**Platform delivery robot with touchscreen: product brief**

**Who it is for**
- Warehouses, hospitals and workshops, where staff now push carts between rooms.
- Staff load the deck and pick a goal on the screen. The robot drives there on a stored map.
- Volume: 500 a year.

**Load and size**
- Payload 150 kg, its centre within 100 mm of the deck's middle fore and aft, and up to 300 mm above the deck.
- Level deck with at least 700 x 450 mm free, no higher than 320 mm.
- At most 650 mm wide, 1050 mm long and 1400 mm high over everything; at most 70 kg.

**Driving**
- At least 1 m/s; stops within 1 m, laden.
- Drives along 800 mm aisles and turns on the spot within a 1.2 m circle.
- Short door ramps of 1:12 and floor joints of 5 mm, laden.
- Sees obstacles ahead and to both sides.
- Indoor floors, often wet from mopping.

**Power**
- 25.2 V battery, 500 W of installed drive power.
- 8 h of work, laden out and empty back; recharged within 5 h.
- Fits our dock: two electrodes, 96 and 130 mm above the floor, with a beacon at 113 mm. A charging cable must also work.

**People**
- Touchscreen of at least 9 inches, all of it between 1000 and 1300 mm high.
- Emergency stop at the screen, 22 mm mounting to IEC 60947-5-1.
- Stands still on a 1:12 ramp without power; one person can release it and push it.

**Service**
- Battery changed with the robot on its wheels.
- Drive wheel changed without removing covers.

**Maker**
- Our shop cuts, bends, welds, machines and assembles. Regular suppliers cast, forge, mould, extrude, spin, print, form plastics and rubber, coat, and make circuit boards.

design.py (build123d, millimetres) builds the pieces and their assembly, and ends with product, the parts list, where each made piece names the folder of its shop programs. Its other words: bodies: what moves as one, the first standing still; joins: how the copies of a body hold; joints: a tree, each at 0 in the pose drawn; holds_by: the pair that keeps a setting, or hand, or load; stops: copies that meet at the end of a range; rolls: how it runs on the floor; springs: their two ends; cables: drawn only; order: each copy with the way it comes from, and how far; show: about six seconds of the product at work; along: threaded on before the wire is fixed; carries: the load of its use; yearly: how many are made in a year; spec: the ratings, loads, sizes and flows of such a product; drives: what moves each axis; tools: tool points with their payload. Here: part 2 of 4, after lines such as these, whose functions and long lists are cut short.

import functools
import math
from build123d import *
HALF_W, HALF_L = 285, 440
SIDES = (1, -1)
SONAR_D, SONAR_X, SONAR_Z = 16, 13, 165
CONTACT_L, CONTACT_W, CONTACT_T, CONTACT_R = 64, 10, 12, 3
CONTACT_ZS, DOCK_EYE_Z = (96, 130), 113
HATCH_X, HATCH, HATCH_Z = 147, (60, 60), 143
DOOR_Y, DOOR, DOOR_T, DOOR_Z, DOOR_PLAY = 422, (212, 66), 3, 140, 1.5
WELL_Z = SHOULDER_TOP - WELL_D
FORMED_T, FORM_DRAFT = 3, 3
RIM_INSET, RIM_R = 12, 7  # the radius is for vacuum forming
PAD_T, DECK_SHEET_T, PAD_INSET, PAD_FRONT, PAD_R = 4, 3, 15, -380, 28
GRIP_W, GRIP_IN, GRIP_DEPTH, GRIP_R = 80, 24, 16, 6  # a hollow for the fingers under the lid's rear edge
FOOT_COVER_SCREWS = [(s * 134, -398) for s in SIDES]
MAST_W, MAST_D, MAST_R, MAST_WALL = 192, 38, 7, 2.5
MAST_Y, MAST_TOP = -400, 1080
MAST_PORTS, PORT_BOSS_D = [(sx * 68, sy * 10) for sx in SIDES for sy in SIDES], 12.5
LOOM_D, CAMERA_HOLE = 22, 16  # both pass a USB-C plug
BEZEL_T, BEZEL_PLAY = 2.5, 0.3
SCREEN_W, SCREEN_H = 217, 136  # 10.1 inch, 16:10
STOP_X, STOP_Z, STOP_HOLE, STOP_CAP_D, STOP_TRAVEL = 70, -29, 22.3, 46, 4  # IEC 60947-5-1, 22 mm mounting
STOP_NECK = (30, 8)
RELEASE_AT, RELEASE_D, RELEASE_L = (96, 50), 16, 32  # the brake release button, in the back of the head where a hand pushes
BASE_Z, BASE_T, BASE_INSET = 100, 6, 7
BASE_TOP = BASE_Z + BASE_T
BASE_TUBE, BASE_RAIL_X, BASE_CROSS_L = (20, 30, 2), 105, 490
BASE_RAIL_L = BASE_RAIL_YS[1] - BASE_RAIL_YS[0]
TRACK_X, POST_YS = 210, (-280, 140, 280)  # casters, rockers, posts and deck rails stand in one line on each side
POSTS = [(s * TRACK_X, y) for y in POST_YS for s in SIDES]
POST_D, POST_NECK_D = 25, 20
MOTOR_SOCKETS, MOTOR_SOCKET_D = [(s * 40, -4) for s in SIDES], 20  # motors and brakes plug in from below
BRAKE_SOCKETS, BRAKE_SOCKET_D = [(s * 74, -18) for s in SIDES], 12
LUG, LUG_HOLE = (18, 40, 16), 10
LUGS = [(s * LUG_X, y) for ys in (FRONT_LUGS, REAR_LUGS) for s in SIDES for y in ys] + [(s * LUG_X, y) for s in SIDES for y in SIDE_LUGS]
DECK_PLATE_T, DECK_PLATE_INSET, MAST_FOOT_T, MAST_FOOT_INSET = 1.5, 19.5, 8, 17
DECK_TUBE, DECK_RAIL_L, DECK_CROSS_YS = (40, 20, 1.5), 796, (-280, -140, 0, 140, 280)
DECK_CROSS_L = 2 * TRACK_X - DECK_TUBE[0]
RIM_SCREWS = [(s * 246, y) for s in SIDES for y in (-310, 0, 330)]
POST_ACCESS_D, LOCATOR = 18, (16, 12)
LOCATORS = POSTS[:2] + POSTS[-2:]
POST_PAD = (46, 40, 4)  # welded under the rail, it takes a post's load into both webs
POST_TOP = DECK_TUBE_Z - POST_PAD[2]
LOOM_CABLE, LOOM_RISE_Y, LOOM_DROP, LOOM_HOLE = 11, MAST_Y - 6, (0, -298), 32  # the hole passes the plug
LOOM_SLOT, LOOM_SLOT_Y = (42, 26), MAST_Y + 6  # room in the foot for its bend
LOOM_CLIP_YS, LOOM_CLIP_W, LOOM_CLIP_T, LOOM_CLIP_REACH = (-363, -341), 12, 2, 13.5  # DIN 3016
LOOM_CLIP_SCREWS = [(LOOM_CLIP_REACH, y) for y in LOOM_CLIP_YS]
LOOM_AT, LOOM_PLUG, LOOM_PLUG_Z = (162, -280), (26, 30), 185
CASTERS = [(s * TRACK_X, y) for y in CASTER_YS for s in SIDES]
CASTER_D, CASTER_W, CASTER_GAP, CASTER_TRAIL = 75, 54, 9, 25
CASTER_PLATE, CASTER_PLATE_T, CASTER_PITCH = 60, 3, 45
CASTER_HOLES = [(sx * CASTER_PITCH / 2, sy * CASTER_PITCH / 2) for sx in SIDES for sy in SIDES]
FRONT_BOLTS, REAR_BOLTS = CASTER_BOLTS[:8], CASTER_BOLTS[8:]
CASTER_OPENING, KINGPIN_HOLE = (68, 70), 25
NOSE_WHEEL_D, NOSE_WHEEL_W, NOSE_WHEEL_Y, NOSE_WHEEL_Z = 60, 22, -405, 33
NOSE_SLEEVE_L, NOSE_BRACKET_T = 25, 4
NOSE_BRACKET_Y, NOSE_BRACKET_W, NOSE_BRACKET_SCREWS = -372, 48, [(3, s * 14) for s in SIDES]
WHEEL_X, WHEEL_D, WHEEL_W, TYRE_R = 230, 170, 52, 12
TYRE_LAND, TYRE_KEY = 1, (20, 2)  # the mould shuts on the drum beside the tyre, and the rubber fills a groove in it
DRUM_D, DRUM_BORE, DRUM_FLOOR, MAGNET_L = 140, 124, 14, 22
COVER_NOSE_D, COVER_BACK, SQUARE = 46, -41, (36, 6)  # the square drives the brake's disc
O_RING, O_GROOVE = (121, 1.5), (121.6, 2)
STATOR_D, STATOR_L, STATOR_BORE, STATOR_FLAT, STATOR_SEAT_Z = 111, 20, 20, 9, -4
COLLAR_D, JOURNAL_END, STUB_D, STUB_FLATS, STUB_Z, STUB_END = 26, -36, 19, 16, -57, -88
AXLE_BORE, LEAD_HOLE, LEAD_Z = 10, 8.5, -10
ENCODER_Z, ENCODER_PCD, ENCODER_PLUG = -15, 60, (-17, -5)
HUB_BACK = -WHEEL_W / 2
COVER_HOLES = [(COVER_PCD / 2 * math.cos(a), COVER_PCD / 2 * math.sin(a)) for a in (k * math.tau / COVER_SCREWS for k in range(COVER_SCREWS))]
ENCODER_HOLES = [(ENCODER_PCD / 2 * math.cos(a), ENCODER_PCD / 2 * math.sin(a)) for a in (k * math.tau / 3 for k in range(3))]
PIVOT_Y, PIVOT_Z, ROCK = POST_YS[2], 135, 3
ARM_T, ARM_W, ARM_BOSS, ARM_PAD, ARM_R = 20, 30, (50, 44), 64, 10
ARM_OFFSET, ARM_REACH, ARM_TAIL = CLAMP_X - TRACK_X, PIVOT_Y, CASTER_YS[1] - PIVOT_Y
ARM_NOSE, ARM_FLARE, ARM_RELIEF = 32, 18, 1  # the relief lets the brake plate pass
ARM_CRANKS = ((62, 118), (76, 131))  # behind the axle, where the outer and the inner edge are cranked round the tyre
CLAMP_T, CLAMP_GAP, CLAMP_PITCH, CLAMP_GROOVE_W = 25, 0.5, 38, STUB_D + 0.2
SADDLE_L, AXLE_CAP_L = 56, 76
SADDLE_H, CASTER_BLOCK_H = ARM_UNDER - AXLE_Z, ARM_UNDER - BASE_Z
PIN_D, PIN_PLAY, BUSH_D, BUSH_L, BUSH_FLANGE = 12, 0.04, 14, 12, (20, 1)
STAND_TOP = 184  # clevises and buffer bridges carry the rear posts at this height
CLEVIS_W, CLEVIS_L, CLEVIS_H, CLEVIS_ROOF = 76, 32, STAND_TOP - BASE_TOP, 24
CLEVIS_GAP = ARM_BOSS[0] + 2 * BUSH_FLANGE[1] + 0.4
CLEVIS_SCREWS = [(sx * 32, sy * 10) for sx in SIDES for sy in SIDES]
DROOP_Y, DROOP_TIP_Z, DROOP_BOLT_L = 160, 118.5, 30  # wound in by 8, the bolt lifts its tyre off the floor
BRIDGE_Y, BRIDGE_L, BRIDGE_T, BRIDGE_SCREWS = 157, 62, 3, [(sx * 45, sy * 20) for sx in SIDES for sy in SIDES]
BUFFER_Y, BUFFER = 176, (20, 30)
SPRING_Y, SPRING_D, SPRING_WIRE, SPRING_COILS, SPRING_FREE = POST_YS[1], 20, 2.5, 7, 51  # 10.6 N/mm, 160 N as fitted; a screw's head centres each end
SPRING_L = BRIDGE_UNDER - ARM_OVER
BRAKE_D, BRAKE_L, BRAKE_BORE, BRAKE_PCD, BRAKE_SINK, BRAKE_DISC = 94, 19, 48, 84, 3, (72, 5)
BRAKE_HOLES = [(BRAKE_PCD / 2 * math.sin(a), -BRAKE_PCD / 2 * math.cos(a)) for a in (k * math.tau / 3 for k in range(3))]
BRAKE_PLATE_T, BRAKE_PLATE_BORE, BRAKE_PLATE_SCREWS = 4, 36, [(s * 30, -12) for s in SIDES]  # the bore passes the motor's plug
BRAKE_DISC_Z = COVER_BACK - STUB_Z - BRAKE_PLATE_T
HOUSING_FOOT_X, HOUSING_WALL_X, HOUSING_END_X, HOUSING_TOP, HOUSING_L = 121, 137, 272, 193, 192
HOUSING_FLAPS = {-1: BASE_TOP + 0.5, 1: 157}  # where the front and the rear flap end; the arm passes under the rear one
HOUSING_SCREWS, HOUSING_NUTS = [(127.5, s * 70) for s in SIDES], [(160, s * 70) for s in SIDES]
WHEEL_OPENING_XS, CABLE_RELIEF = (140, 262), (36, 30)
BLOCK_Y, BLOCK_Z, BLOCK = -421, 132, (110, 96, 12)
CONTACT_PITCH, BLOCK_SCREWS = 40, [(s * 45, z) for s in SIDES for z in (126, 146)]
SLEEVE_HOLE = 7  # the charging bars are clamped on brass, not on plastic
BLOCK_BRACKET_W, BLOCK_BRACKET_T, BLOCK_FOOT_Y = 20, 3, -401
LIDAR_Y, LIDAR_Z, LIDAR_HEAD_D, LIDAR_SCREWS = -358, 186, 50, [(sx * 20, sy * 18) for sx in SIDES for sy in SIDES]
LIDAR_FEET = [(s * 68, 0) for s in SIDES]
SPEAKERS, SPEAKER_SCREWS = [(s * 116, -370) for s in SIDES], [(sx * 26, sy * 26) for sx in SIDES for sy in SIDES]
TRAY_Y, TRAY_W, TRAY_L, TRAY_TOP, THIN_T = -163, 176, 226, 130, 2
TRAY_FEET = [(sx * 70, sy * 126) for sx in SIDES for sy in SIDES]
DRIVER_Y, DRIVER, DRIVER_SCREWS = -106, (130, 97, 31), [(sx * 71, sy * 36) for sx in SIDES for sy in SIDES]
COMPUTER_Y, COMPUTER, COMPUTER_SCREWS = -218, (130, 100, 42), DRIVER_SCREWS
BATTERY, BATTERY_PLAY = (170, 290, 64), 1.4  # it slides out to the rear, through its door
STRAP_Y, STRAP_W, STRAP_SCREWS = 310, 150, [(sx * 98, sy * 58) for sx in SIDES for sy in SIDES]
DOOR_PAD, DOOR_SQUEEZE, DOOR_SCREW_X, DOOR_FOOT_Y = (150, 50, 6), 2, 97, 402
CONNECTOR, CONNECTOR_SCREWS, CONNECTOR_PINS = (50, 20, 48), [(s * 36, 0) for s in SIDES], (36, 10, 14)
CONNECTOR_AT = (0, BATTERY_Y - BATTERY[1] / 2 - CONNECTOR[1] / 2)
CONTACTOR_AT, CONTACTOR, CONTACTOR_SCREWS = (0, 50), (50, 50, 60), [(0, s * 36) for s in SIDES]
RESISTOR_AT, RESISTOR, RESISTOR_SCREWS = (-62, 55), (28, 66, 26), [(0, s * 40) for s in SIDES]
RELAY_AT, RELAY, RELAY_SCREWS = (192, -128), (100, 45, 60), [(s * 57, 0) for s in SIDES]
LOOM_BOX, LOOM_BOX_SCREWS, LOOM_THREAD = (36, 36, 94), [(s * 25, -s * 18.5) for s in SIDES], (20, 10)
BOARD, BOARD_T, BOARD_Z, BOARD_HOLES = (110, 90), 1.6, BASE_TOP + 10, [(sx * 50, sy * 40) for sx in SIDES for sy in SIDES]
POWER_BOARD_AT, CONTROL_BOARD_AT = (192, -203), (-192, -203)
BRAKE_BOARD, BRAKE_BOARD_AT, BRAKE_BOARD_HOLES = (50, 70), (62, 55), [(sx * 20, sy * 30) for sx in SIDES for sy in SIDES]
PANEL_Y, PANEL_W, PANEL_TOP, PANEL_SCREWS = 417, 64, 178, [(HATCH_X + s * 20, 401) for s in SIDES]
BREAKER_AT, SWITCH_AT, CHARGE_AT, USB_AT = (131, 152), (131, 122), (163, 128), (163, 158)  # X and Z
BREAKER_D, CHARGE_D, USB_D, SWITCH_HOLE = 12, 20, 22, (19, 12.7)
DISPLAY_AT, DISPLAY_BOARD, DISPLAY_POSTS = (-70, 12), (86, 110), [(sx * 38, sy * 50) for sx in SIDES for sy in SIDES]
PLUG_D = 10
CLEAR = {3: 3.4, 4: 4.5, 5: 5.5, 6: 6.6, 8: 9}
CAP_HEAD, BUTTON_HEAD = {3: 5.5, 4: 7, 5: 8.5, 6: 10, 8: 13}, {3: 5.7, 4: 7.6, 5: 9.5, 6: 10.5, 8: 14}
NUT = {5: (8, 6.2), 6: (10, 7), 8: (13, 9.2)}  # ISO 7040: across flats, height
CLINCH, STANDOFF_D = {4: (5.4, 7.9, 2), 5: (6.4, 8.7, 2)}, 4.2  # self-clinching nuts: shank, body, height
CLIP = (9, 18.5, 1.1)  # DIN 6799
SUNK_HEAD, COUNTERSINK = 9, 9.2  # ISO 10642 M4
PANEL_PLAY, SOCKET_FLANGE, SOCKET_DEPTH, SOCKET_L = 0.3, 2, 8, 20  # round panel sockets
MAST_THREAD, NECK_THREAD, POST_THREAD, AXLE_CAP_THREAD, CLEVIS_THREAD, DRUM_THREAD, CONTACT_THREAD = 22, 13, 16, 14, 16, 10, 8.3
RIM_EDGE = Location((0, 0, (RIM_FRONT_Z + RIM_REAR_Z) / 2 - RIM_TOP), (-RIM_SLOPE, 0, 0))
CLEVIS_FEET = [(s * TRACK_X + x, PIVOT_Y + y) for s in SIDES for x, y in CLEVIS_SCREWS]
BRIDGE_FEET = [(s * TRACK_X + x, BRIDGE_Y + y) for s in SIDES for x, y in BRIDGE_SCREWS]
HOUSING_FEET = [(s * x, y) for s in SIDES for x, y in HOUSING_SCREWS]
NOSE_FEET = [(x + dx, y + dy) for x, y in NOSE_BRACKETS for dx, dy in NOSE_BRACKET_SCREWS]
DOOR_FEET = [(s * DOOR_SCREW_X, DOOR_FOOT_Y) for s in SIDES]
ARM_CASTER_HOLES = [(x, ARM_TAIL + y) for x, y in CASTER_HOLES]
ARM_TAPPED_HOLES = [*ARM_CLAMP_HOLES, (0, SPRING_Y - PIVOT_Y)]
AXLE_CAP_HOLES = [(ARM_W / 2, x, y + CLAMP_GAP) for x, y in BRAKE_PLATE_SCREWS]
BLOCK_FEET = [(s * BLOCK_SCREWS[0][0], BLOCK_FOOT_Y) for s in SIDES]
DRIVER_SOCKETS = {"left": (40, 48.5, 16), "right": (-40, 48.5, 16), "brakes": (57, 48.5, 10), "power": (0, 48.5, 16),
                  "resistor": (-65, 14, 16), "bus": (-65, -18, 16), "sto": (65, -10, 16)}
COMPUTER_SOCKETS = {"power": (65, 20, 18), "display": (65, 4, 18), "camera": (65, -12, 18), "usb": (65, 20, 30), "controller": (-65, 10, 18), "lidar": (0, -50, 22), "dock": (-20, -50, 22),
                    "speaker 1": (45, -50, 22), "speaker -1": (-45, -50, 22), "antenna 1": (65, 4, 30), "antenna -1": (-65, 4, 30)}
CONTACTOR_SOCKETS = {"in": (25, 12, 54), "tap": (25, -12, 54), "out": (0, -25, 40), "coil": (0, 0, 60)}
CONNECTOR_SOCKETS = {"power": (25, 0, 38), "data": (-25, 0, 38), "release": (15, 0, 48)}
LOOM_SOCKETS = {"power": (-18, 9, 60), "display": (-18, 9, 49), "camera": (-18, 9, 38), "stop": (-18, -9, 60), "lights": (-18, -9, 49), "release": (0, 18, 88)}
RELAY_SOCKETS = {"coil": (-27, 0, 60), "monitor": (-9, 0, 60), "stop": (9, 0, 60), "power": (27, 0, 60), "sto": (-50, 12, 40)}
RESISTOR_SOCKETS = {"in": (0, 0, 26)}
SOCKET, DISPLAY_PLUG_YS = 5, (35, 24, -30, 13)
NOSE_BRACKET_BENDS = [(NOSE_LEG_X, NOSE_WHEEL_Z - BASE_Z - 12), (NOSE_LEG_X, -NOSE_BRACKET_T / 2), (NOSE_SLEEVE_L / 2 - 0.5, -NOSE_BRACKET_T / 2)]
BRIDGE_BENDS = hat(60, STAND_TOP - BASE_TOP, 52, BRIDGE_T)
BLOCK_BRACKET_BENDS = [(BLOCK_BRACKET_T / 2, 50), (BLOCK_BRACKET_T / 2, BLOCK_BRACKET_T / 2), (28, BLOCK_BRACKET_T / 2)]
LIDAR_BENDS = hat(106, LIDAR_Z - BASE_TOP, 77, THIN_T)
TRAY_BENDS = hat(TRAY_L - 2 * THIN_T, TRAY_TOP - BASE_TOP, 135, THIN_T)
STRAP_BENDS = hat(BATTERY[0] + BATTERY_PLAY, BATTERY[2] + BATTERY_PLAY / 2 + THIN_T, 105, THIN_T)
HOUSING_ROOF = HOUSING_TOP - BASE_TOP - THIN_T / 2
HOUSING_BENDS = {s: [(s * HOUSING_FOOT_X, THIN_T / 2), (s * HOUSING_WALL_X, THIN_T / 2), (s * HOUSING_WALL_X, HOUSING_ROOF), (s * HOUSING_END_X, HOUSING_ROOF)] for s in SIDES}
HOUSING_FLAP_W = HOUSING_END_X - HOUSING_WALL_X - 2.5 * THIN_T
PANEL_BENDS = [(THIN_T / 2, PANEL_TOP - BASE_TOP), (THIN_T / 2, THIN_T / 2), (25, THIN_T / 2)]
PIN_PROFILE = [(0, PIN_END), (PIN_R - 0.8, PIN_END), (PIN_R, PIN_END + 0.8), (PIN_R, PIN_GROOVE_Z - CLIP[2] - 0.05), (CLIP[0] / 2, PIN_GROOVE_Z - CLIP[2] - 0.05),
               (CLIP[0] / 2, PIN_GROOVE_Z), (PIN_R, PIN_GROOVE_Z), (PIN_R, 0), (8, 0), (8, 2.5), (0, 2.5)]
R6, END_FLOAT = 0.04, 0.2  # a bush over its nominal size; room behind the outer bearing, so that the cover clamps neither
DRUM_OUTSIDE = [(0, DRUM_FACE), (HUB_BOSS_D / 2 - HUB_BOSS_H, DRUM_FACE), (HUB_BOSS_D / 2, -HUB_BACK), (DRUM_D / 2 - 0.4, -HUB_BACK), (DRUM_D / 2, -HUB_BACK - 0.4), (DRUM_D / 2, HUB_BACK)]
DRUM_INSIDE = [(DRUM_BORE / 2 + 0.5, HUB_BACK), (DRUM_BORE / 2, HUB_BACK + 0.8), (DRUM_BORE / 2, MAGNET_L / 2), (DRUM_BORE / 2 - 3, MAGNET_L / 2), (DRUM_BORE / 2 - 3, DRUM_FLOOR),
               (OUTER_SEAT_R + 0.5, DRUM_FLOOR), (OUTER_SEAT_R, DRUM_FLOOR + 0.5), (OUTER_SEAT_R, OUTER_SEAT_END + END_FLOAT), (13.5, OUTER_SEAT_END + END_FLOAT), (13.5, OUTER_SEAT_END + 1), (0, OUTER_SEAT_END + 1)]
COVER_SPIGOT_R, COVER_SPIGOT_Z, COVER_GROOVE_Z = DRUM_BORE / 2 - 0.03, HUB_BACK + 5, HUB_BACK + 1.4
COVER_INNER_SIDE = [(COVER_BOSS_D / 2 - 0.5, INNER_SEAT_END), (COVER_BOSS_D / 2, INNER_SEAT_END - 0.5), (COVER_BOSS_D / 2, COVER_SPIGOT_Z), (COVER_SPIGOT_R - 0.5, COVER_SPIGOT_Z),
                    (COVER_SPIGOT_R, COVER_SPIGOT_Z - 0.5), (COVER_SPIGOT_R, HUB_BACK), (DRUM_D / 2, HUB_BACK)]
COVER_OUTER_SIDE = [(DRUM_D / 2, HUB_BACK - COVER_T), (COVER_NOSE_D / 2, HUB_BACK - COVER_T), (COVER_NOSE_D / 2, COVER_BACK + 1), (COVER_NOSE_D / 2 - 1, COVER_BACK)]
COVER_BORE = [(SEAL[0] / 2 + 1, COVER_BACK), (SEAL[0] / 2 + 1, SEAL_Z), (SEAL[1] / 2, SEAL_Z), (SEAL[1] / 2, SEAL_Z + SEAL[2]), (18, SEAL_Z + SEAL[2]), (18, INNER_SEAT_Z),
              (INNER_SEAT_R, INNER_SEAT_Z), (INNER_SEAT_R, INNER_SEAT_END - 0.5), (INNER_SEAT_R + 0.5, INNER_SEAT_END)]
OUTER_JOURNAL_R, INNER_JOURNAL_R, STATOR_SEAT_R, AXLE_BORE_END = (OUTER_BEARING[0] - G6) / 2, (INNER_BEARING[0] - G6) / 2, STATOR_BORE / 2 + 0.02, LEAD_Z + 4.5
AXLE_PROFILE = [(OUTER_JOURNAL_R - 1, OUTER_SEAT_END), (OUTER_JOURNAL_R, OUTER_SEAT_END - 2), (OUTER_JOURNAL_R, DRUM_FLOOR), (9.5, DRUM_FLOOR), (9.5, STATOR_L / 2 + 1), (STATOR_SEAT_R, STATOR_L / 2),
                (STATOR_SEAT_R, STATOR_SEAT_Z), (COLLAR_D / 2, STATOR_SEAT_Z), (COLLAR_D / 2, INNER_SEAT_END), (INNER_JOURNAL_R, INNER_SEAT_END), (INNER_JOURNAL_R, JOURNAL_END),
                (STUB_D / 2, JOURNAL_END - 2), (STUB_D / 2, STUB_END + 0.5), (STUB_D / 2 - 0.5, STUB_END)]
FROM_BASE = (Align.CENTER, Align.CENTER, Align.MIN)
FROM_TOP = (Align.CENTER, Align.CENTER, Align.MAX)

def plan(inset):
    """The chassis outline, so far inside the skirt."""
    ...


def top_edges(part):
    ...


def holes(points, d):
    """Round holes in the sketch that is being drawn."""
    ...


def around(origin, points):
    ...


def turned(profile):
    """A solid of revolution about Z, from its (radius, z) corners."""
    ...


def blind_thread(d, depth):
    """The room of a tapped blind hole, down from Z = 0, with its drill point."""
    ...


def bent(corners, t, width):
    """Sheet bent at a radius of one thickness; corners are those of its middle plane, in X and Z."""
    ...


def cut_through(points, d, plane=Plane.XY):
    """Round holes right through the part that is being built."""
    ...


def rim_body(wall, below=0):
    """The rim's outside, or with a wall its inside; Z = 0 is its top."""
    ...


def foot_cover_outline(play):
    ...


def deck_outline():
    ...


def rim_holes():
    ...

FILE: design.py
def make_deck_rim():
    with BuildPart() as rim:
        add(rim_body(0))
        add(rim_body(FORMED_T, 1), mode=Mode.SUBTRACT)
        with Locations(RIM_EDGE):
            Box(3 * HALF_W, 3 * HALF_L, 100, align=FROM_TOP, mode=Mode.SUBTRACT)
        extrude(foot_cover_outline(0), amount=2 * FORMED_T, both=True, mode=Mode.SUBTRACT)
        for x, y, d in rim_holes():
            cut_through([(x, y)], d)
    return rim.part


def mast_foot_holes():
    """The mast's bolts and its loom, in the sketch that is being drawn."""
    holes(around((0, MAST_Y), MAST_PORTS), CLEAR[8])
    holes([(0, MAST_Y)], LOOM_D)


def make_foot_cover():
    with BuildPart() as cover:
        with BuildSketch():
            add(foot_cover_outline(0.5))
            mast_foot_holes()
            holes(FOOT_COVER_SCREWS, CLEAR[4])
        extrude(amount=FORMED_T, dir=(0, 0, 1))
    return cover.part


def make_deck_pad():
    with BuildPart() as pad:
        with BuildSketch():
            add(deck_outline())
            holes(RIM_SCREWS, 12)  # room for the screws' heads
            holes(LOCATORS, POST_ACCESS_D)
        extrude(amount=PAD_T, dir=(0, 0, 1))
    return pad.part


def make_deck_plate():
    with BuildPart() as plate:
        with BuildSketch():
            add(plan(DECK_PLATE_INSET))
            with Locations((0, HALF_L - RIM_INSET)):
                RectangleRounded(GRIP_W + 20, 2 * GRIP_IN + 20, 20, mode=Mode.SUBTRACT)
            mast_foot_holes()
            holes(FOOT_COVER_SCREWS, CLEAR[4])
            holes(POSTS, POST_ACCESS_D)
            holes(RIM_SCREWS, CLINCH[4][0])
        extrude(amount=DECK_PLATE_T, dir=(0, 0, 1))
    return plate.part


def make_mast_foot():
    with BuildPart() as foot:
        with BuildSketch():
            add(plan(MAST_FOOT_INSET))
            with Locations((0, DECK_CROSS_YS[0] - DECK_TUBE[0] / 2)):
                Rectangle(DECK_CROSS_L, HALF_L, align=(Align.CENTER, Align.MAX), mode=Mode.INTERSECT)
            mast_foot_holes()
            with Locations((0, LOOM_SLOT_Y)):
                SlotOverall(*LOOM_SLOT, rotation=90, mode=Mode.SUBTRACT)
            holes(FOOT_COVER_SCREWS + LOOM_CLIP_SCREWS, 4)
        extrude(amount=MAST_FOOT_T, dir=(0, 0, 1))
    return foot.part


def tube(size, length):
    """Rectangular tube along Y that lies on Z = 0."""
    w, h, wall = size
    with BuildPart() as piece:
        with BuildSketch(Plane.XZ):
            with Locations((0, h / 2)):
                RectangleRounded(w, h, 2 * wall)
                RectangleRounded(w - 2 * wall, h - 2 * wall, wall, mode=Mode.SUBTRACT)
        extrude(amount=length / 2, both=True)
    return piece.part


def make_deck_rail():
    with BuildPart() as rail:
        add(tube(DECK_TUBE, DECK_RAIL_L))
        with Locations(*[(0, y, DECK_TUBE[1] / 2) for y in POST_YS]):
            Cylinder(CLEAR[8] / 2, DECK_TUBE[1], mode=Mode.SUBTRACT)
            Cylinder(POST_ACCESS_D / 2, DECK_TUBE[1], align=FROM_BASE, mode=Mode.SUBTRACT)
    return rail.part


def make_deck_cross_tube():
    return tube(DECK_TUBE, DECK_CROSS_L)


def make_post_pad():
    with BuildPart() as pad:
        with BuildSketch():
            RectangleRounded(*POST_PAD[:2], 3)
            holes([(0, 0)], CLEAR[8])
        extrude(amount=POST_PAD[2])
    return pad.part


def post_profile(foot):
    """A post that stands at this height; the shoulder lies on its step."""
    length, step = POST_TOP - foot, WELL_Z - FORMED_T - foot
    return [(0, length), (POST_NECK_D / 2 - 0.5, length), (POST_NECK_D / 2, length - 0.5), (POST_NECK_D / 2, step), (POST_D / 2, step), (POST_D / 2, 0), (0, 0)]


def make_post(foot=BASE_TOP):
    with BuildPart() as post:
        add(turned(post_profile(foot)))
        with Locations(Location((0, 0, POST_TOP - foot)), Location((0, 0, 0), (180, 0, 0))):
            add(blind_thread(8, POST_THREAD), mode=Mode.SUBTRACT)
    return post.part


def make_rear_post():
    return make_post(STAND_TOP)


# ---------------------------------------------------------------- Base frame

def unit_feet():
    """Where the small units are screwed onto the base plate."""
    units = [((0, LIDAR_Y), LIDAR_FEET), *[(at, SPEAKER_SCREWS) for at in SPEAKERS], (CONTACTOR_AT, CONTACTOR_SCREWS), (RESISTOR_AT, RESISTOR_SCREWS),
             (RELAY_AT, RELAY_SCREWS), (CONNECTOR_AT, CONNECTOR_SCREWS), (LOOM_AT, LOOM_BOX_SCREWS)]
    return [foot for at, screws in units for foot in around(at, screws)]


def base_threads():
    """The tapped holes of the base plate, by size."""
    return {3: around(POWER_BOARD_AT, BOARD_HOLES) + around(CONTROL_BOARD_AT, BOARD_HOLES) + around(BRAKE_BOARD_AT, BRAKE_BOARD_HOLES),
            4: unit_feet() + BLOCK_FEET + DOOR_FEET + HOUSING_FEET + around((0, TRAY_Y), TRAY_FEET) + around((0, STRAP_Y), STRAP_SCREWS),
            5: BRIDGE_FEET, 6: [(s * TRACK_X, DROOP_Y) for s in SIDES]}


def base_clearances():
    """The clearance holes of the base plate that are too small to cut, by the size of their screws."""
    return {4: LUGS + PANEL_SCREWS, 5: CLEVIS_FEET + NOSE_FEET}


def wheel_opening():
    with BuildSketch() as opening:
        with Locations((WHEEL_OPENING_XS[0], 0)):
            Rectangle(WHEEL_OPENING_XS[1] - WHEEL_OPENING_XS[0], HOUSING_L, align=(Align.MIN, Align.CENTER))
            Rectangle(*CABLE_RELIEF)
        fillet(opening.vertices(), 4)
    return opening.sketch


def make_base_plate():
    with BuildPart() as plate:
        with BuildSketch():
            add(plan(BASE_INSET))
            with Locations((0, BLOCK_Y + 0.5)):
                Rectangle(BLOCK[0] + 8, 40, align=(Align.CENTER, Align.MAX), mode=Mode.SUBTRACT)
                RectangleRounded(60, 28, 4, mode=Mode.SUBTRACT)
            add(wheel_opening(), mode=Mode.SUBTRACT)
            add(mirror(wheel_opening(), Plane.YZ, mode=Mode.PRIVATE), mode=Mode.SUBTRACT)
            with Locations(*CASTERS[2:]):
                RectangleRounded(*CASTER_OPENING, 4, mode=Mode.SUBTRACT)
            with Locations(*SPEAKERS):
                with GridLocations(0, 12, 1, 4):
                    SlotOverall(36, 6, mode=Mode.SUBTRACT)
            holes(FRONT_BOLTS, CLEAR[6])
            holes(POSTS[:2], CLEAR[8])
            for d, points in base_clearances().items():
                holes(points, CLEAR[d])
            holes(MOTOR_SOCKETS, MOTOR_SOCKET_D + PANEL_PLAY)
            holes(BRAKE_SOCKETS, BRAKE_SOCKET_D + PANEL_PLAY)
            for d, points in base_threads().items():
                holes(points, d)
        extrude(amount=BASE_T, dir=(0, 0, 1))
    return plate.part


def make_base_rail():
    return tube(BASE_TUBE, BASE_RAIL_L)


def make_base_cross_tube():
    return tube(BASE_TUBE, BASE_CROSS_L)


def make_skirt_lug():
    """Its +X face is glued to the skirt; the origin is the mouth of the insert's hole."""
    with BuildPart() as lug:
        with Locations((LUG_HOLE, 0, 0)):
            Box(*LUG, align=(Align.MAX, Align.CENTER, Align.MIN))
        cut_through([(0, 0)], 5)
    return lug.part


def make_nose_bracket():
    """One leg of the fork; the origin is under the base plate."""
    axle = (NOSE_WHEEL_Y - NOSE_BRACKET_Y, NOSE_WHEEL_Z - BASE_Z)
    with BuildPart() as bracket:
        add(bent(NOSE_BRACKET_BENDS, NOSE_BRACKET_T, 2 * NOSE_BRACKET_W))
        with BuildSketch(Plane.YZ):
            half = NOSE_BRACKET_W / 2
            Polygon((-half, 1), (-half, -24), (axle[0] - 12, axle[1] + 8), (axle[0] - 12, axle[1] - 12), (axle[0] + 18, axle[1] - 12), (half, -24), (half, 1), align=None)
            fillet(vertices().group_by(Axis.Y)[0], 11)
            holes([axle], 8.4)
        extrude(amount=60, both=True, mode=Mode.INTERSECT)
        cut_through(NOSE_BRACKET_SCREWS, CLINCH[5][0])
    return bracket.part


# ---------------------------------------------------------------- Suspension

def arm_outline():
    """In plan, about the pivot, with the tyre towards +X. Turned over, it is the right arm."""
    nose, (boss_x, boss_y), half, pad = -ARM_REACH - ARM_NOSE, (v / 2 for v in ARM_BOSS), ARM_W / 2, ARM_PAD / 2
    tail = [(half, -boss_y - ARM_FLARE), (boss_x, -boss_y), (boss_x, ARM_TAIL - pad - ARM_FLARE), (pad, ARM_TAIL - pad), (pad, ARM_TAIL + pad)]
    outer, inner = ([(x, nose), (x, start - ARM_REACH), (s * half, end - ARM_REACH), *[(s * u, v) for u, v in tail]]
                    for s, x, (start, end) in zip(SIDES, (ARM_OFFSET + half - ARM_RELIEF, ARM_OFFSET - half), ARM_CRANKS))
    with BuildSketch() as outline:
        Polygon(*outer, *reversed(inner), align=None)
        fillet([v for v in outline.vertices() if v.Y > nose + 1 and abs(abs(v.Y) - boss_y) > 1], ARM_R)
        with Locations((0, ARM_TAIL)):
            Circle(KINGPIN_HOLE / 2, mode=Mode.SUBTRACT)
    return outline.sketch


def make_arm():
    with BuildPart() as arm:
        extrude(arm_outline(), amount=ARM_T / 2, both=True)
        cut_through([(0, 0)], BUSH_D, Plane.YZ)
        chamfer([e for e in arm.edges().filter_by(GeomType.CIRCLE) if abs(e.radius - BUSH_D / 2) < 0.01], 0.4)
        cut_through(ARM_TAPPED_HOLES, 8)
        cut_through(ARM_CASTER_HOLES, CLEAR[6])
    return arm.part


def clamp_half(length, height, groove):
    """Z = 0 is the face with the groove for the axle's flats."""
    with BuildPart() as half:
        Box(ARM_W, length, height, align=FROM_TOP)
        Box(ARM_W, CLAMP_GROOVE_W, groove, align=FROM_TOP, mode=Mode.SUBTRACT)
        cut_through([(0, s * CLAMP_PITCH / 2) for s in SIDES], CLEAR[8])
    return half.part


def make_axle_saddle():
    return clamp_half(SADDLE_L, SADDLE_H, STUB_FLATS / 2)


def make_axle_cap():
    """Its +X face carries the brake plate."""
    with BuildPart() as cap:
        add(clamp_half(AXLE_CAP_L, CLAMP_T, STUB_FLATS / 2 - CLAMP_GAP))
        with Locations(*[Location(at, (0, 90, 0)) for at in AXLE_CAP_HOLES]):
            add(blind_thread(4, AXLE_CAP_THREAD), mode=Mode.SUBTRACT)
    return cap.part


def make_caster_block():
    with BuildPart() as block:
        Box(CASTER_PLATE, CASTER_PLATE, CASTER_BLOCK_H, align=FROM_BASE)
        cut_through(CASTER_HOLES, CLEAR[6])
        cut_through([(0, 0)], KINGPIN_HOLE)
    return block.part


def make_brake_plate():
    with BuildPart() as plate:
        with BuildSketch():
            Circle(BRAKE_D / 2 + 2)
            holes([(0, 0)], BRAKE_PLATE_BORE)
            holes(BRAKE_HOLES, 4)
        extrude(amount=BRAKE_PLATE_T)
        with Locations(*[(x, y, BRAKE_PLATE_T) for x, y in BRAKE_PLATE_SCREWS]):
            CounterSinkHole(CLEAR[4] / 2, COUNTERSINK / 2, counter_sink_angle=90)
    return plate.part


def make_clevis():
    """It stands on its two cheeks astride the arm, and carries a post on its roof."""
    with BuildPart() as clevis:
        Box(CLEVIS_W, CLEVIS_L, CLEVIS_H, align=FROM_BASE)
        Box(CLEVIS_GAP, CLEVIS_L, CLEVIS_H - CLEVIS_ROOF, align=FROM_BASE, mode=Mode.SUBTRACT)
        cut_through([(0, PIVOT_Z - BASE_TOP)], PIN_D, Plane.YZ)
        chamfer(clevis.edges().filter_by(GeomType.CIRCLE).group_by(Axis.X)[-1], 0.4)
        cut_through([(0, 0)], CLEAR[8])
        with Locations(*[Location((x, y, 0), (180, 0, 0)) for x, y in CLEVIS_SCREWS]):
            add(blind_thread(5, CLEVIS_THREAD), mode=Mode.SUBTRACT)
    return clevis.part


def make_pivot_pin():
    return turned(PIN_PROFILE)


def make_rocker_spring():
    return ring(SPRING_D - 2 * SPRING_WIRE, SPRING_D, SPRING_L)


def make_buffer_bridge():
    """It stands astride the arm behind the wheel, with spring and buffer under it and a post on top."""
    with BuildPart() as bridge:
        add(bent(BRIDGE_BENDS, BRIDGE_T, BRIDGE_L))
        cut_through(BRIDGE_SCREWS, CLEAR[5])
        cut_through([(0, BUFFER_Y - BRIDGE_Y)], CLEAR[6])
        cut_through([(0, SPRING_Y - BRIDGE_Y)], CLEAR[8])
    return bridge.part


def housing_arch(side):
    """Foot, wall and roof of a wheel housing; the origin is the middle of the base plate's top."""
    with BuildPart() as arch:
        add(bent(HOUSING_BENDS[side], THIN_T, HOUSING_L - 2 * THIN_T))
        cut_through([(side * x, y) for x, y in HOUSING_SCREWS], CLEAR[4])
        cut_through([(side * x, y) for x, y in HOUSING_NUTS], CLINCH[4][0])
    return arch.part


def make_left_wheel_housing():
    end = (HOUSING_L + THIN_T) / 2
    with BuildPart() as housing:
        add(housing_arch(1))
        for way, z in HOUSING_FLAPS.items():
            with Locations(Location((HOUSING_END_X - HOUSING_FLAP_W / 2, 0, 0), (0, 0, 90 * way))):
                add(bent([(end - 10, HOUSING_ROOF), (end, HOUSING_ROOF), (end, z - BASE_TOP)], THIN_T, HOUSING_FLAP_W))
    return housing.part


def make_right_wheel_housing():
    with BuildPart() as housing:
        add(make_left_wheel_housing())
        mirror(about=Plane.YZ, mode=Mode.REPLACE)
    return housing.part


# ---------------------------------------------------------------- Hub motor

def tyre_key():
    half, root = TYRE_KEY[0] / 2, DRUM_D / 2 - TYRE_KEY[1]
    return turned([(root, -half), (DRUM_D / 2, -half), (DRUM_D / 2, half), (root, half)])


def make_drum():
    with BuildPart() as drum:
        add(turned([*DRUM_OUTSIDE, *DRUM_INSIDE]))
        add(tyre_key(), mode=Mode.SUBTRACT)
        with Locations(*[Location((x, y, HUB_BACK), (180, 0, 0)) for x, y in COVER_HOLES]):
            add(blind_thread(4, DRUM_THREAD), mode=Mode.SUBTRACT)
    return drum.part

def make_hub_cover():
    with BuildPart() as cover:
        add(turned([*COVER_INNER_SIDE, *COVER_OUTER_SIDE, *COVER_BORE]))
        with Locations((0, 0, COVER_GROOVE_Z)):
            add(ring(O_GROOVE[0], DRUM_BORE + 1, O_GROOVE[1]), mode=Mode.SUBTRACT)
        with BuildSketch(Plane.XY.offset(COVER_BACK)):
            Circle(COVER_NOSE_D)
            Rectangle(SQUARE[0], SQUARE[0], mode=Mode.SUBTRACT)
        extrude(amount=SQUARE[1], mode=Mode.SUBTRACT)
        cut_through(COVER_HOLES, CLEAR[4])
    return cover.part


def make_axle():
    with BuildPart() as axle:
        add(turned([(0, AXLE_PROFILE[0][1]), *AXLE_PROFILE, (AXLE_BORE / 2, STUB_END), (AXLE_BORE / 2, AXLE_BORE_END), (0, AXLE_BORE_END + AXLE_BORE / 2 * math.tan(math.radians(20)))]))
        with Locations(*[(s * (STUB_FLATS / 2 + 2), 0, STUB_Z) for s in SIDES]):
            Box(4, STUB_D, STUB_Z - STUB_END, align=FROM_TOP, mode=Mode.SUBTRACT)
        with Locations((STATOR_FLAT + 2, 0, STATOR_SEAT_Z)):
            Box(4, STATOR_BORE, DRUM_FLOOR - STATOR_SEAT_Z, align=FROM_BASE, mode=Mode.SUBTRACT)
        with Locations(Location((0, 0, LEAD_Z), (0, -90, 0))):
            Cylinder(LEAD_HOLE / 2, STATOR_BORE, align=FROM_BASE, mode=Mode.SUBTRACT)
    return axle.part


def make_tyre():
    with BuildPart() as tyre:
        with BuildSketch(Plane.XZ) as section:
            with Locations((DRUM_D / 2, 0)):
                Rectangle((WHEEL_D - DRUM_D) / 2, WHEEL_W - 2 * TYRE_LAND, align=(Align.MIN, Align.CENTER))
            fillet(section.vertices().group_by(Axis.X)[-1], TYRE_R)
        revolve(axis=Axis.Z)
        add(tyre_key())
    return tyre.part


def make_stator():
    """27 wound teeth on a web, with a ledge for the encoder."""
    half = STATOR_L / 2
    with BuildPart() as stator:
        add(turned([(0, STATOR_SEAT_Z), (26, STATOR_SEAT_Z), (26, ENCODER_Z + BOARD_T), (35, ENCODER_Z + BOARD_T), (35, -half), (STATOR_D / 2, -half),
                    (STATOR_D / 2, half), (34, half), (34, 3), (16, 3), (16, half), (0, half)]))
        with PolarLocations(STATOR_D / 2, 27):
            Box(7, 2.4, STATOR_L, mode=Mode.SUBTRACT)
        with PolarLocations(44.5, 27):
            Box(14, 7.6, STATOR_L + 6)
        with BuildSketch():
            Circle(STATOR_BORE / 2)
            with Locations((STATOR_FLAT + 2.05, 0)):
                Rectangle(4, STATOR_BORE, mode=Mode.SUBTRACT)
        extrude(amount=STATOR_L, both=True, mode=Mode.SUBTRACT)
        with Locations(*[(x, y, ENCODER_Z + BOARD_T) for x, y in ENCODER_HOLES]):
            Cylinder(1.5, 7, align=FROM_BASE, mode=Mode.SUBTRACT)
    return stator.part


def make_magnet_ring():
    with BuildPart() as rotor:
        add(ring(DRUM_BORE - 6, DRUM_BORE - 0.06, MAGNET_L))
        with PolarLocations(STATOR_D / 2 + 0.6, 30):
            Box(3.2, 10, MAGNET_L, align=(Align.MIN, Align.CENTER, Align.MIN))
    return rotor.part


def make_encoder_board():
    with BuildPart() as board:
        add(ring(46, 70, BOARD_T))
        with Locations((-27.5, 0, 0)):
            Box(4, 5, 1.2, align=FROM_TOP)
        with Locations((*ENCODER_PLUG, 0)):
            Box(7, 6, 4, align=(Align.MAX, Align.CENTER, Align.MIN))
        cut_through(ENCODER_HOLES, 3.2)
    return board.part


# ---------------------------------------------------------------- Nose, trays and brackets

def block_holes():
    """(x, y, diameter) through the sensor block; 4 is a thread."""
    return [*[(s * SONAR_X, SONAR_Z - BLOCK_Z, SONAR_D) for s in SIDES], (0, DOCK_EYE_Z - BLOCK_Z, SONAR_D),
            *[(s * CONTACT_PITCH / 2, z - BLOCK_Z, SLEEVE_HOLE) for s in SIDES for z in CONTACT_ZS], *[(x, z - BLOCK_Z, 4) for x, z in BLOCK_SCREWS]]


def make_sensor_block():
    with BuildPart() as block:
        with BuildSketch():
            RectangleRounded(BLOCK[0], BLOCK[1], 5)
            for x, y, d in block_holes():
                holes([(x, y)], d)
        extrude(amount=BLOCK[2])
    return block.part


def make_contact_bar():
    with BuildPart() as bar:
        with BuildSketch():
            SlotOverall(CONTACT_L, CONTACT_W)
        extrude(amount=CONTACT_T)
        fillet(top_edges(bar), CONTACT_R)
        with Locations(*[Location((s * CONTACT_PITCH / 2, 0, 0), (180, 0, 0)) for s in SIDES]):
            add(blind_thread(4, CONTACT_THREAD), mode=Mode.SUBTRACT)
    return bar.part


def make_block_bracket():
    """X runs rearward from the back of the sensor block."""
    with BuildPart() as bracket:
        add(bent(BLOCK_BRACKET_BENDS, BLOCK_BRACKET_T, BLOCK_BRACKET_W))
        cut_through([(BLOCK_FOOT_Y - BLOCK_Y, 0)], CLEAR[4])
        cut_through([(0, z - BASE_TOP) for x, z in BLOCK_SCREWS if x > 0], CLEAR[4], Plane.YZ)
    return bracket.part


def make_lidar_bracket():
    with BuildPart() as bracket:
        add(bent(LIDAR_BENDS, THIN_T, 52))
        cut_through(LIDAR_FEET, CLEAR[4])
        cut_through(LIDAR_SCREWS, CLEAR[3])
    return bracket.part


def tray_nuts():
    return around((0, DRIVER_Y), DRIVER_SCREWS) + around((0, COMPUTER_Y), COMPUTER_SCREWS)


def make_electronics_tray():
    """X runs along the robot."""
    with BuildPart() as tray:
        add(bent(TRAY_BENDS, THIN_T, TRAY_W))
        cut_through([(y, x) for x, y in TRAY_FEET], CLEAR[4])
        cut_through([(y - TRAY_Y, x) for x, y in tray_nuts()], CLINCH[4][0])
    return tray.part


def make_battery_strap():
    """A tunnel that guides the battery onto its connector."""
    with BuildPart() as strap:
        add(bent(STRAP_BENDS, THIN_T, STRAP_W))
        cut_through(STRAP_SCREWS, CLEAR[4])
    return strap.part


def make_battery_door():
    with BuildPart() as door:
        with BuildSketch():
            RectangleRounded(*DOOR, 3)
            holes([(s * DOOR_SCREW_X, 0) for s in SIDES], CLEAR[4])
        extrude(amount=DOOR_T)
    return door.part


def make_door_pad():
    with BuildPart() as pad:
        with BuildSketch():
            RectangleRounded(*DOOR_PAD[:2], 5)
        extrude(amount=DOOR_PAD[2])
    return pad.part


def make_door_bracket():
    """X runs forward from the back of the door."""
    with BuildPart() as bracket:
        add(bent(BLOCK_BRACKET_BENDS, BLOCK_BRACKET_T, BLOCK_BRACKET_W))
        cut_through([(DOOR_Y - DOOR_FOOT_Y, 0)], CLEAR[4])
        cut_through([(0, DOOR_Z - BASE_TOP)], CLINCH[4][0], Plane.YZ)
    return bracket.part


def make_service_panel():
    """X runs forward from its face, Y to the robot's left."""
    with BuildPart() as panel:
        add(bent(PANEL_BENDS, THIN_T, PANEL_W))
        cut_through([(PANEL_Y - y, x - HATCH_X) for x, y in PANEL_SCREWS], CLINCH[4][0])
        with BuildSketch(Plane.YZ):
            with Locations((-HATCH_X, -BASE_TOP)):
                for at, d in ((BREAKER_AT, BREAKER_D), (CHARGE_AT, CHARGE_D), (USB_AT, USB_D)):
                    with Locations(at):
                        Circle((d + PANEL_PLAY) / 2)
                with Locations(SWITCH_AT):
                    Rectangle(*SWITCH_HOLE)
        extrude(amount=THIN_T, mode=Mode.SUBTRACT)
    return panel.part


def bare_board(size, mounts):
    with BuildPart() as board:
        with BuildSketch():
            Rectangle(*size)
            holes(mounts, 3.2)
        extrude(amount=BOARD_T)
    return board.part


def make_power_board():
    return bare_board(BOARD, BOARD_HOLES)


def make_control_board():
    return bare_board(BOARD, BOARD_HOLES)


def make_brake_board():
    return bare_board(BRAKE_BOARD, BRAKE_BOARD_HOLES)


# ---------------------------------------------------------------- Bought parts

def ring(bore, outside, length):
    return turned([(bore / 2, 0), (outside / 2, 0), (outside / 2, length), (bore / 2, length)])


@functools.cache
def make_screw(standard, d, length):
    """ISO 4762 cap screw, ISO 7380 button screw or ISO 4017 bolt."""
    tip = min(0.12 * d, 0.6)
    with BuildPart() as screw:
        add(turned([(0, 0), (d / 2, 0), (d / 2, tip - length), (d / 2 - tip, -length), (0, -length)]))
        if standard == "ISO4017":
            with BuildSketch():
                RegularPolygon(NUT[d][0] / 2, 6, major_radius=False)
            extrude(amount=4)
        else:
            if standard == "ISO4762":
                r, h = CAP_HEAD[d] / 2, d
                add(turned([(0, 0), (r, 0), (r, 0.9 * h), (r - 0.1 * h, h), (0, h)]))
            else:
                r, h = BUTTON_HEAD[d] / 2, 0.55 * d
                add(turned([(0, 0), (r, 0), (r, 0.15 * h), (0.9 * r, 0.4 * h), (0.4 * r, h), (0, h)]))
            with BuildSketch(Plane.XY.offset(h)):
                RegularPolygon((0.4 if standard == "ISO4762" else 0.3) * d, 6, major_radius=False)
            extrude(amount=-0.55 * h, mode=Mode.SUBTRACT)
    return screw.part


def make_sunk_screw(d, length):
    """ISO 10642; Z = 0 is the top of its head."""
    r, tip = SUNK_HEAD / 2, 0.1 * d
    with BuildPart() as screw:
        add(turned([(0, 0), (r, 0), (d / 2, d / 2 - r), (d / 2, tip - length), (d / 2 - tip, -length), (0, -length)]))
        with BuildSketch():
            RegularPolygon(0.3 * d, 6, major_radius=False)
        extrude(amount=-0.45 * d, mode=Mode.SUBTRACT)
    return screw.part


@functools.cache
def make_nut(d, across, height):
    with BuildPart() as nut:
        with BuildSketch():
            RegularPolygon(across / 2, 6, major_radius=False)
            holes([(0, 0)], d)
        extrude(amount=height)
    return nut.part


@functools.cache
def make_clinch_nut(d):
    shank, body, height = CLINCH[d]
    return turned([(d / 2, -0.9), (shank / 2, -0.9), (shank / 2, 0), (body / 2, 0), (body / 2, height), (d / 2, height)])


@functools.cache
def make_insert(d, length):
    return turned([(d / 2, 0), (d / 2 + 0.5, 0), (d / 2 + 0.5, -length), (d / 2, -length)])


@functools.cache
def make_spacer(d, across, length):
    """Hexagon spacer with a stud below and a tapped hole on top."""
    with BuildPart() as spacer:
        with BuildSketch():
            RegularPolygon(across / 2, 6, major_radius=False)
        extrude(amount=length)
        Cylinder(d / 2, 6, align=FROM_TOP)
        with Locations((0, 0, length)):
            Cylinder(d / 2, 2 * d + 1, align=FROM_TOP, mode=Mode.SUBTRACT)
    return spacer.part


def make_e_clip():
    with BuildPart() as clip:
        add(ring(CLIP[0], CLIP[1], CLIP[2]))
        with Locations((2, 0, 0)):
            Box(CLIP[1], 7.6, 3 * CLIP[2], align=(Align.MIN, Align.CENTER, Align.CENTER), mode=Mode.SUBTRACT)
    return clip.part


def make_bush():
    d, t = BUSH_FLANGE
    return turned([(PIN_D / 2, t), (d / 2, t), (d / 2, 0), ((BUSH_D + R6) / 2, 0), ((BUSH_D + R6) / 2, -BUSH_L), (PIN_D / 2, -BUSH_L)])


def make_buffer():
    r, h = BUFFER[0] / 2, BUFFER[1]
    return turned([(3, 0), (r, 0), (r, -h), (0, -h), (0, -8), (3, -8)])


def make_deck_locator():
    r, h = LOCATOR[0] / 2, LOCATOR[1]
    return turned([(0, 0), (r, 0), (r, 2 - h), (r - 2, -h), (0, -h)])


def make_brake_body():
    """Magnet, springs, armature and pressure plate, round the slot in which the disc runs."""
    with BuildPart() as brake:
        add(ring(BRAKE_BORE, BRAKE_D, BRAKE_L))
        with Locations((0, 0, BRAKE_DISC_Z - 0.05)):
            Cylinder(BRAKE_DISC[0] / 2 + 0.5, BRAKE_DISC[1] + 0.1, align=FROM_BASE, mode=Mode.SUBTRACT)
        with Locations(*[(x, y, BRAKE_L) for x, y in BRAKE_HOLES]):
            CounterBoreHole(CLEAR[4] / 2, 3.8, BRAKE_SINK)
    return brake.part


def make_brake_disc():
    with BuildPart() as disc:
        with BuildSketch():
            Circle(BRAKE_DISC[0] / 2)
            RectangleRounded(SQUARE[0] + 0.2, SQUARE[0] + 0.2, 4, mode=Mode.SUBTRACT)
        extrude(amount=BRAKE_DISC[1])
    return disc.part


def make_o_ring():
    with BuildPart() as seal:
        Torus(sum(O_RING) / 2, O_RING[1] / 2)
    return seal.part


def make_grommet(hole, wall, inside):
    r, bore = hole / 2, inside / 2
    return turned([(bore, -2), (r, -2), (r + 0.8, 0), (r, 0), (r, wall), (r + 2, wall), (r + 2, wall + 2), (bore, wall + 2)])


def make_hole_plug():
    r = PLUG_D / 2
    return turned([(0, 1.2), (r + 0.8, 1.2), (r + 1.5, 0), (r, 0), (r, -MAST_WALL), (r + 0.4, -MAST_WALL), (r - 0.3, -5.5), (r - 1, -5.5), (r - 1, 0), (0, 0)])


def make_caster_plate():
    """The origin of the caster's three parts is on the floor, under the swivel."""
    with BuildPart() as plate:
        with BuildSketch(Plane.XY.offset(BASE_Z)):
            RectangleRounded(CASTER_PLATE, CASTER_PLATE, 6)
            with GridLocations(CASTER_PITCH, CASTER_PITCH, 2, 2):
                Circle(3.25, mode=Mode.SUBTRACT)
        extrude(amount=-CASTER_PLATE_T)
        add(turned([(0, 97), (21, 97), (21, 91), (6, 91), (6, 83), (8, 83), (8, 80), (0, 80)]))
    return plate.part


def make_caster_fork():
    with BuildPart() as fork:
        with BuildSketch(Plane.YZ):
            with Locations((CASTER_TRAIL, CASTER_D / 2)):
                Circle(CASTER_D / 2 - 5)
            Polygon((-12, 78), (-7, 42), (CASTER_TRAIL, 40), (CASTER_TRAIL + 20, 62), (18, 78), align=None)
            holes([(CASTER_TRAIL, CASTER_D / 2)], 10.1)
        extrude(amount=CASTER_GAP / 2 - 0.2, both=True)
        add(turned([(0, 76.5), (18, 76.5), (21, 80), (21, 90.95), (6.05, 90.95), (6.05, 83.05), (8.05, 83.05), (8.05, 79.95), (0, 79.95)]))
    return fork.part


def make_caster_wheels():
    with BuildPart() as wheels:
        with BuildSketch(Plane.XY.offset(CASTER_D / 2)) as section:
            with Locations(*[(s * (CASTER_W + CASTER_GAP) / 4, CASTER_TRAIL) for s in SIDES]):
                Rectangle((CASTER_W - CASTER_GAP) / 2, CASTER_D / 2, align=(Align.CENTER, Align.MIN))
            fillet(section.vertices().group_by(Axis.Y)[-1], 7)
            with Locations((0, CASTER_TRAIL)):
                Rectangle(CASTER_GAP, 5, align=(Align.CENTER, Align.MIN))
        revolve(axis=Axis((0, CASTER_TRAIL, CASTER_D / 2), (1, 0, 0)))
        for s in SIDES:
            with BuildSketch(Plane.YZ.offset(s * CASTER_W / 2)):
                with Locations((CASTER_TRAIL, CASTER_D / 2)):
                    Circle(27)
                    RectangleRounded(44, 20, 3, mode=Mode.SUBTRACT)
            extrude(amount=1.5, both=True, mode=Mode.SUBTRACT)
    return wheels.part


def make_nose_wheel():
    half = NOSE_WHEEL_W / 2
    with BuildPart() as wheel:
        add(turned([(6.05, -half - 1), (10, -half - 1), (10, 2 - half), (19, 2 - half), (20, -half), (NOSE_WHEEL_D / 2, -half),
                    (NOSE_WHEEL_D / 2, half), (20, half), (19, half - 2), (10, half - 2), (10, half + 1), (6.05, half + 1)]))
        fillet(wheel.edges().filter_by(GeomType.CIRCLE).group_by(SortBy.RADIUS)[-1], 6)
    return wheel.part


def housed(size, screws, sockets, fins=0):
    """A boxed unit on a foot plate with its screw holes; sockets are (x, y, z) on its sides or top."""
    w, l, h = size
    with BuildPart() as unit:
        with BuildSketch():
            RectangleRounded(max(w, *(2 * x + 12 for x, _ in screws)), max(l, *(2 * y + 12 for _, y in screws)), 3)
            holes(screws, CLEAR[4])
        extrude(amount=THIN_T)
        with BuildSketch():
            RectangleRounded(w, l, 3)
        extrude(amount=h)
        if fins:
            with Locations((0, 0, h)):
                with GridLocations(0, (l - 8) / fins, 1, fins):
                    Box(w, (l - 8) / fins - 2.5, 6, align=FROM_TOP, mode=Mode.SUBTRACT)
        with Locations(*sockets.values()):
            Box(2 * SOCKET, 2 * SOCKET, 2 * SOCKET)
    return unit.part


def make_servo_driver():
    return housed(DRIVER, DRIVER_SCREWS, DRIVER_SOCKETS, fins=10)


def make_computer():
    return housed(COMPUTER, COMPUTER_SCREWS, COMPUTER_SOCKETS, fins=12)


def make_contactor():
    return housed(CONTACTOR, CONTACTOR_SCREWS, CONTACTOR_SOCKETS)


def make_safety_relay():
    return housed(RELAY, RELAY_SCREWS, RELAY_SOCKETS)


def make_braking_resistor():
    return housed(RESISTOR, RESISTOR_SCREWS, RESISTOR_SOCKETS, fins=4)


def make_battery_connector():
    with BuildPart() as connector:
        add(housed(CONNECTOR, CONNECTOR_SCREWS, CONNECTOR_SOCKETS))
        with Locations((0, CONNECTOR[1] / 2, BATTERY[2] / 2)):
            Box(*CONNECTOR_PINS, align=(Align.CENTER, Align.MIN, Align.CENTER))
        chamfer(connector.faces().sort_by(Axis.Y)[-1].edges(), 2)
    return connector.part


def make_battery():
    """Its socket is in the front, and a hollow with a lip for the fingers in the back."""
    half = BATTERY[1] / 2
    with BuildPart() as pack:
        Box(*BATTERY, align=FROM_BASE)
        fillet(pack.edges(), 3)
        with Locations((0, -half, BATTERY[2] / 2)):
            Box(*[v + 0.5 for v in CONNECTOR_PINS], align=(Align.CENTER, Align.MIN, Align.CENTER), mode=Mode.SUBTRACT)
        with BuildSketch(Plane.YZ):
            Polygon((half, 16), (half, 38), (half - 4, 38), (half - 4, 50), (half - 20, 50), (half - 20, 16), align=None)
        extrude(amount=40, both=True, mode=Mode.SUBTRACT)
    return pack.part


def make_loom_socket():
    with BuildPart() as box:
        add(housed(LOOM_BOX, LOOM_BOX_SCREWS, LOOM_SOCKETS))
        with Locations(Location((-LOOM_BOX[0] / 2, 0, LOOM_PLUG_Z - BASE_TOP), (0, -90, 0))):
            Cylinder(LOOM_THREAD[0] / 2, LOOM_THREAD[1], align=FROM_BASE)
    return box.part


def make_loom_plug():
    r, h, bore, depth = LOOM_PLUG[0] / 2, LOOM_PLUG[1], LOOM_THREAD[0] / 2, LOOM_THREAD[1] + 2
    return turned([(bore, 0), (r, 0), (r, h - 8), (r - 3, h), (0, h), (0, depth), (bore, depth)])


def make_loom_clip():
    """A rubber-lined P-clip, as screwed shut under Z = 0; the loom runs along Y."""
    r = LOOM_CABLE / 2 + LOOM_CLIP_T
    with BuildPart() as clip:
        with BuildSketch(Plane.XZ):
            Rectangle(LOOM_CLIP_REACH + LOOM_CLIP_W / 2, LOOM_CLIP_T, align=(Align.MIN, Align.MAX))
            with Locations((0, -r)):
                Circle(r)
            holes([(0, -r)], LOOM_CABLE)
        extrude(amount=LOOM_CLIP_W / 2, both=True)
        cut_through([(LOOM_CLIP_REACH, 0)], CLEAR[4])
    return clip.part


def make_lidar():
    with BuildPart() as lidar:
        with BuildSketch():
            RectangleRounded(56, 52, 8)
        extrude(amount=26)
        Cylinder(LIDAR_HEAD_D / 2, 58, align=FROM_BASE)
        fillet(top_edges(lidar), 4)
        with Locations(*LIDAR_SCREWS):
            Cylinder(1.5, 6, align=FROM_BASE, mode=Mode.SUBTRACT)
    return lidar.part


def make_speaker():
    with BuildPart() as speaker:
        with BuildSketch():
            RectangleRounded(64, 64, 6)
            holes(SPEAKER_SCREWS, CLEAR[4])
        extrude(amount=THIN_T)
        add(turned([(0, 0), (29, 0), (29, 4), (17, 16), (20, 16), (20, 28), (0, 28)]))
        add(turned([(0, 0), (26, 0), (10, 10), (0, 7)]), mode=Mode.SUBTRACT)
    return speaker.part


def make_nose_sensor(tail):
    """An ultrasonic head or the docking sensor: a barrel with a collar behind the block, and its circuit in the tail."""
    r, front = (SONAR_D + 0.09) / 2, HALF_L + BLOCK_Y
    return turned([(0, -tail), (r - 2, -tail), (r - 2, -2), (r + 1, -2), (r + 1, 0), (r, 0), (r, front - 0.5), (r - 0.5, front), (r - 2, front), (r - 2, front - 0.6), (0, front - 0.6)])


def make_ring_terminal():
    with BuildPart() as lug:
        add(ring(4.3, 8, 0.8))
        with Locations((3, 0, 0)):
            Box(8, 4, 0.8, align=(Align.MIN, Align.CENTER, Align.MIN))
        with Locations((7, 0, 0)):
            Box(6, 4.5, 4.5, align=(Align.MIN, Align.CENTER, Align.MIN))
    return lug.part


def make_panel_socket(d):
    """A round socket that comes in from the front and takes a nut behind."""
    r, floor = d / 2, SOCKET_FLANGE - SOCKET_DEPTH
    return turned([(0, -SOCKET_L), (r - 1.5, -SOCKET_L), (r - 1.5, -12), (r, -12), (r, 0), (r + 2.5, 0), (r + 2.5, SOCKET_FLANGE), (r - 2, SOCKET_FLANGE), (r - 2, floor), (0, floor)])


def make_angled_plug(d, drop, reach, outlet):
    """It latches in a panel socket of that size, from whose origin it is drawn; its cable leaves along X."""
    r, tip, back = d / 2, SOCKET_FLANGE - SOCKET_DEPTH, drop + outlet / 2 + 2
    with BuildPart() as plug:
        add(turned([(0, tip), (r - 2.5, tip), (r - 2, tip + 0.5), (r - 2, SOCKET_FLANGE), (r + 1, SOCKET_FLANGE), (r + 1, back - 1), (r, back), (0, back)]))
        with Locations(Location((0, 0, drop), (0, 90, 0))):
            Cylinder(outlet / 2, reach, align=FROM_BASE)
    return plug.part


def make_release_button():
    """It comes in from behind the head and takes a nut inside; a collar guards its face."""
    r = RELEASE_D / 2
    return turned([(0, -RELEASE_L), (r - 1, -RELEASE_L), (r - 1, -14), (r, -14), (r, 0), (r + 2, 0), (r + 2, 3), (r - 1, 3), (r - 1, 2), (0, 2)])


def make_breaker():
    with BuildPart() as breaker:
        with Locations((0, 0, -THIN_T)):
            Box(15, 30, 32, align=FROM_TOP)
            Cylinder(BREAKER_D / 2, 8, align=FROM_BASE)
            Cylinder(3.5, 11, align=FROM_BASE)
    return breaker.part


def make_rocker_switch():
    with BuildPart() as switch:
        Box(*SWITCH_HOLE, 11, align=FROM_TOP)
        Box(7.8, 4.8, 17, align=FROM_TOP)
        Box(21, 15, 2, align=FROM_BASE)
        with BuildSketch(Plane.XZ):
            Polygon((-8.3, 2), (8.3, 2), (8.3, 5), (-8.3, 3), align=None)
        extrude(amount=5, both=True)
        with BuildSketch(Plane.XZ):
            end = SWITCH_HOLE[0] / 2
            Polygon((-end - 0.5, -THIN_T), (-end, -8), (end, -8), (end + 0.5, -THIN_T), align=None)
        extrude(amount=2.5, both=True)
    return switch.part


def make_stop_body():
    return turned([(0, -36), (9.5, -36), (9.5, -14), (11, -14), (11, 0), (15, 0), (15, 3), (13, 4), (6.05, 4), (6.05, -4), (8.05, -4), (8.05, -7 - STOP_TRAVEL), (0, -7 - STOP_TRAVEL)])


def make_stop_cap():
    r, stem = STOP_CAP_D / 2, 4 + STOP_TRAVEL
    under = stem + STOP_NECK[1]
    with BuildPart() as cap:
        with BuildSketch(Plane.XZ):
            with BuildLine():
                Polyline((0, under + 10), (0, -7), (8, -7), (8, -4), (6, -4), (6, stem), (STOP_NECK[0] / 2, stem), (STOP_NECK[0] / 2, under), (r - 2, under), (r, under + 2), (r, under + 6))
                RadiusArc((r, under + 6), (0, under + 10), -63)
            make_face()
        revolve(axis=Axis.Z)
    return cap.part


def make_touchscreen():
    with BuildPart() as screen:
        with BuildSketch():
            RectangleRounded(SCREEN_W, SCREEN_H, 0.8)
        extrude(amount=-BEZEL_T)
        with Locations((0, 0, -BEZEL_T)):
            Box(SCREEN_W + 14, SCREEN_H + 13, 6, align=FROM_TOP)
    return screen.part


def make_display_computer():
    with BuildPart() as board:
        with BuildSketch():
            RectangleRounded(*DISPLAY_BOARD, 3)
            holes(DISPLAY_POSTS, 3.2)
        extrude(amount=BOARD_T)
        with Locations((-8, 0, BOARD_T)):
            Box(36, 36, 10, align=FROM_BASE)
            with Locations((0, 0, 10)), GridLocations(6, 0, 5, 1):
                Box(3.5, 36, 7, align=FROM_TOP, mode=Mode.SUBTRACT)
        with Locations(*[(DISPLAY_BOARD[0] / 2, y, BOARD_T) for y in DISPLAY_PLUG_YS]):
            Box(16, 10, 10, align=(Align.MAX, Align.CENTER, Align.MIN))
    return board.part
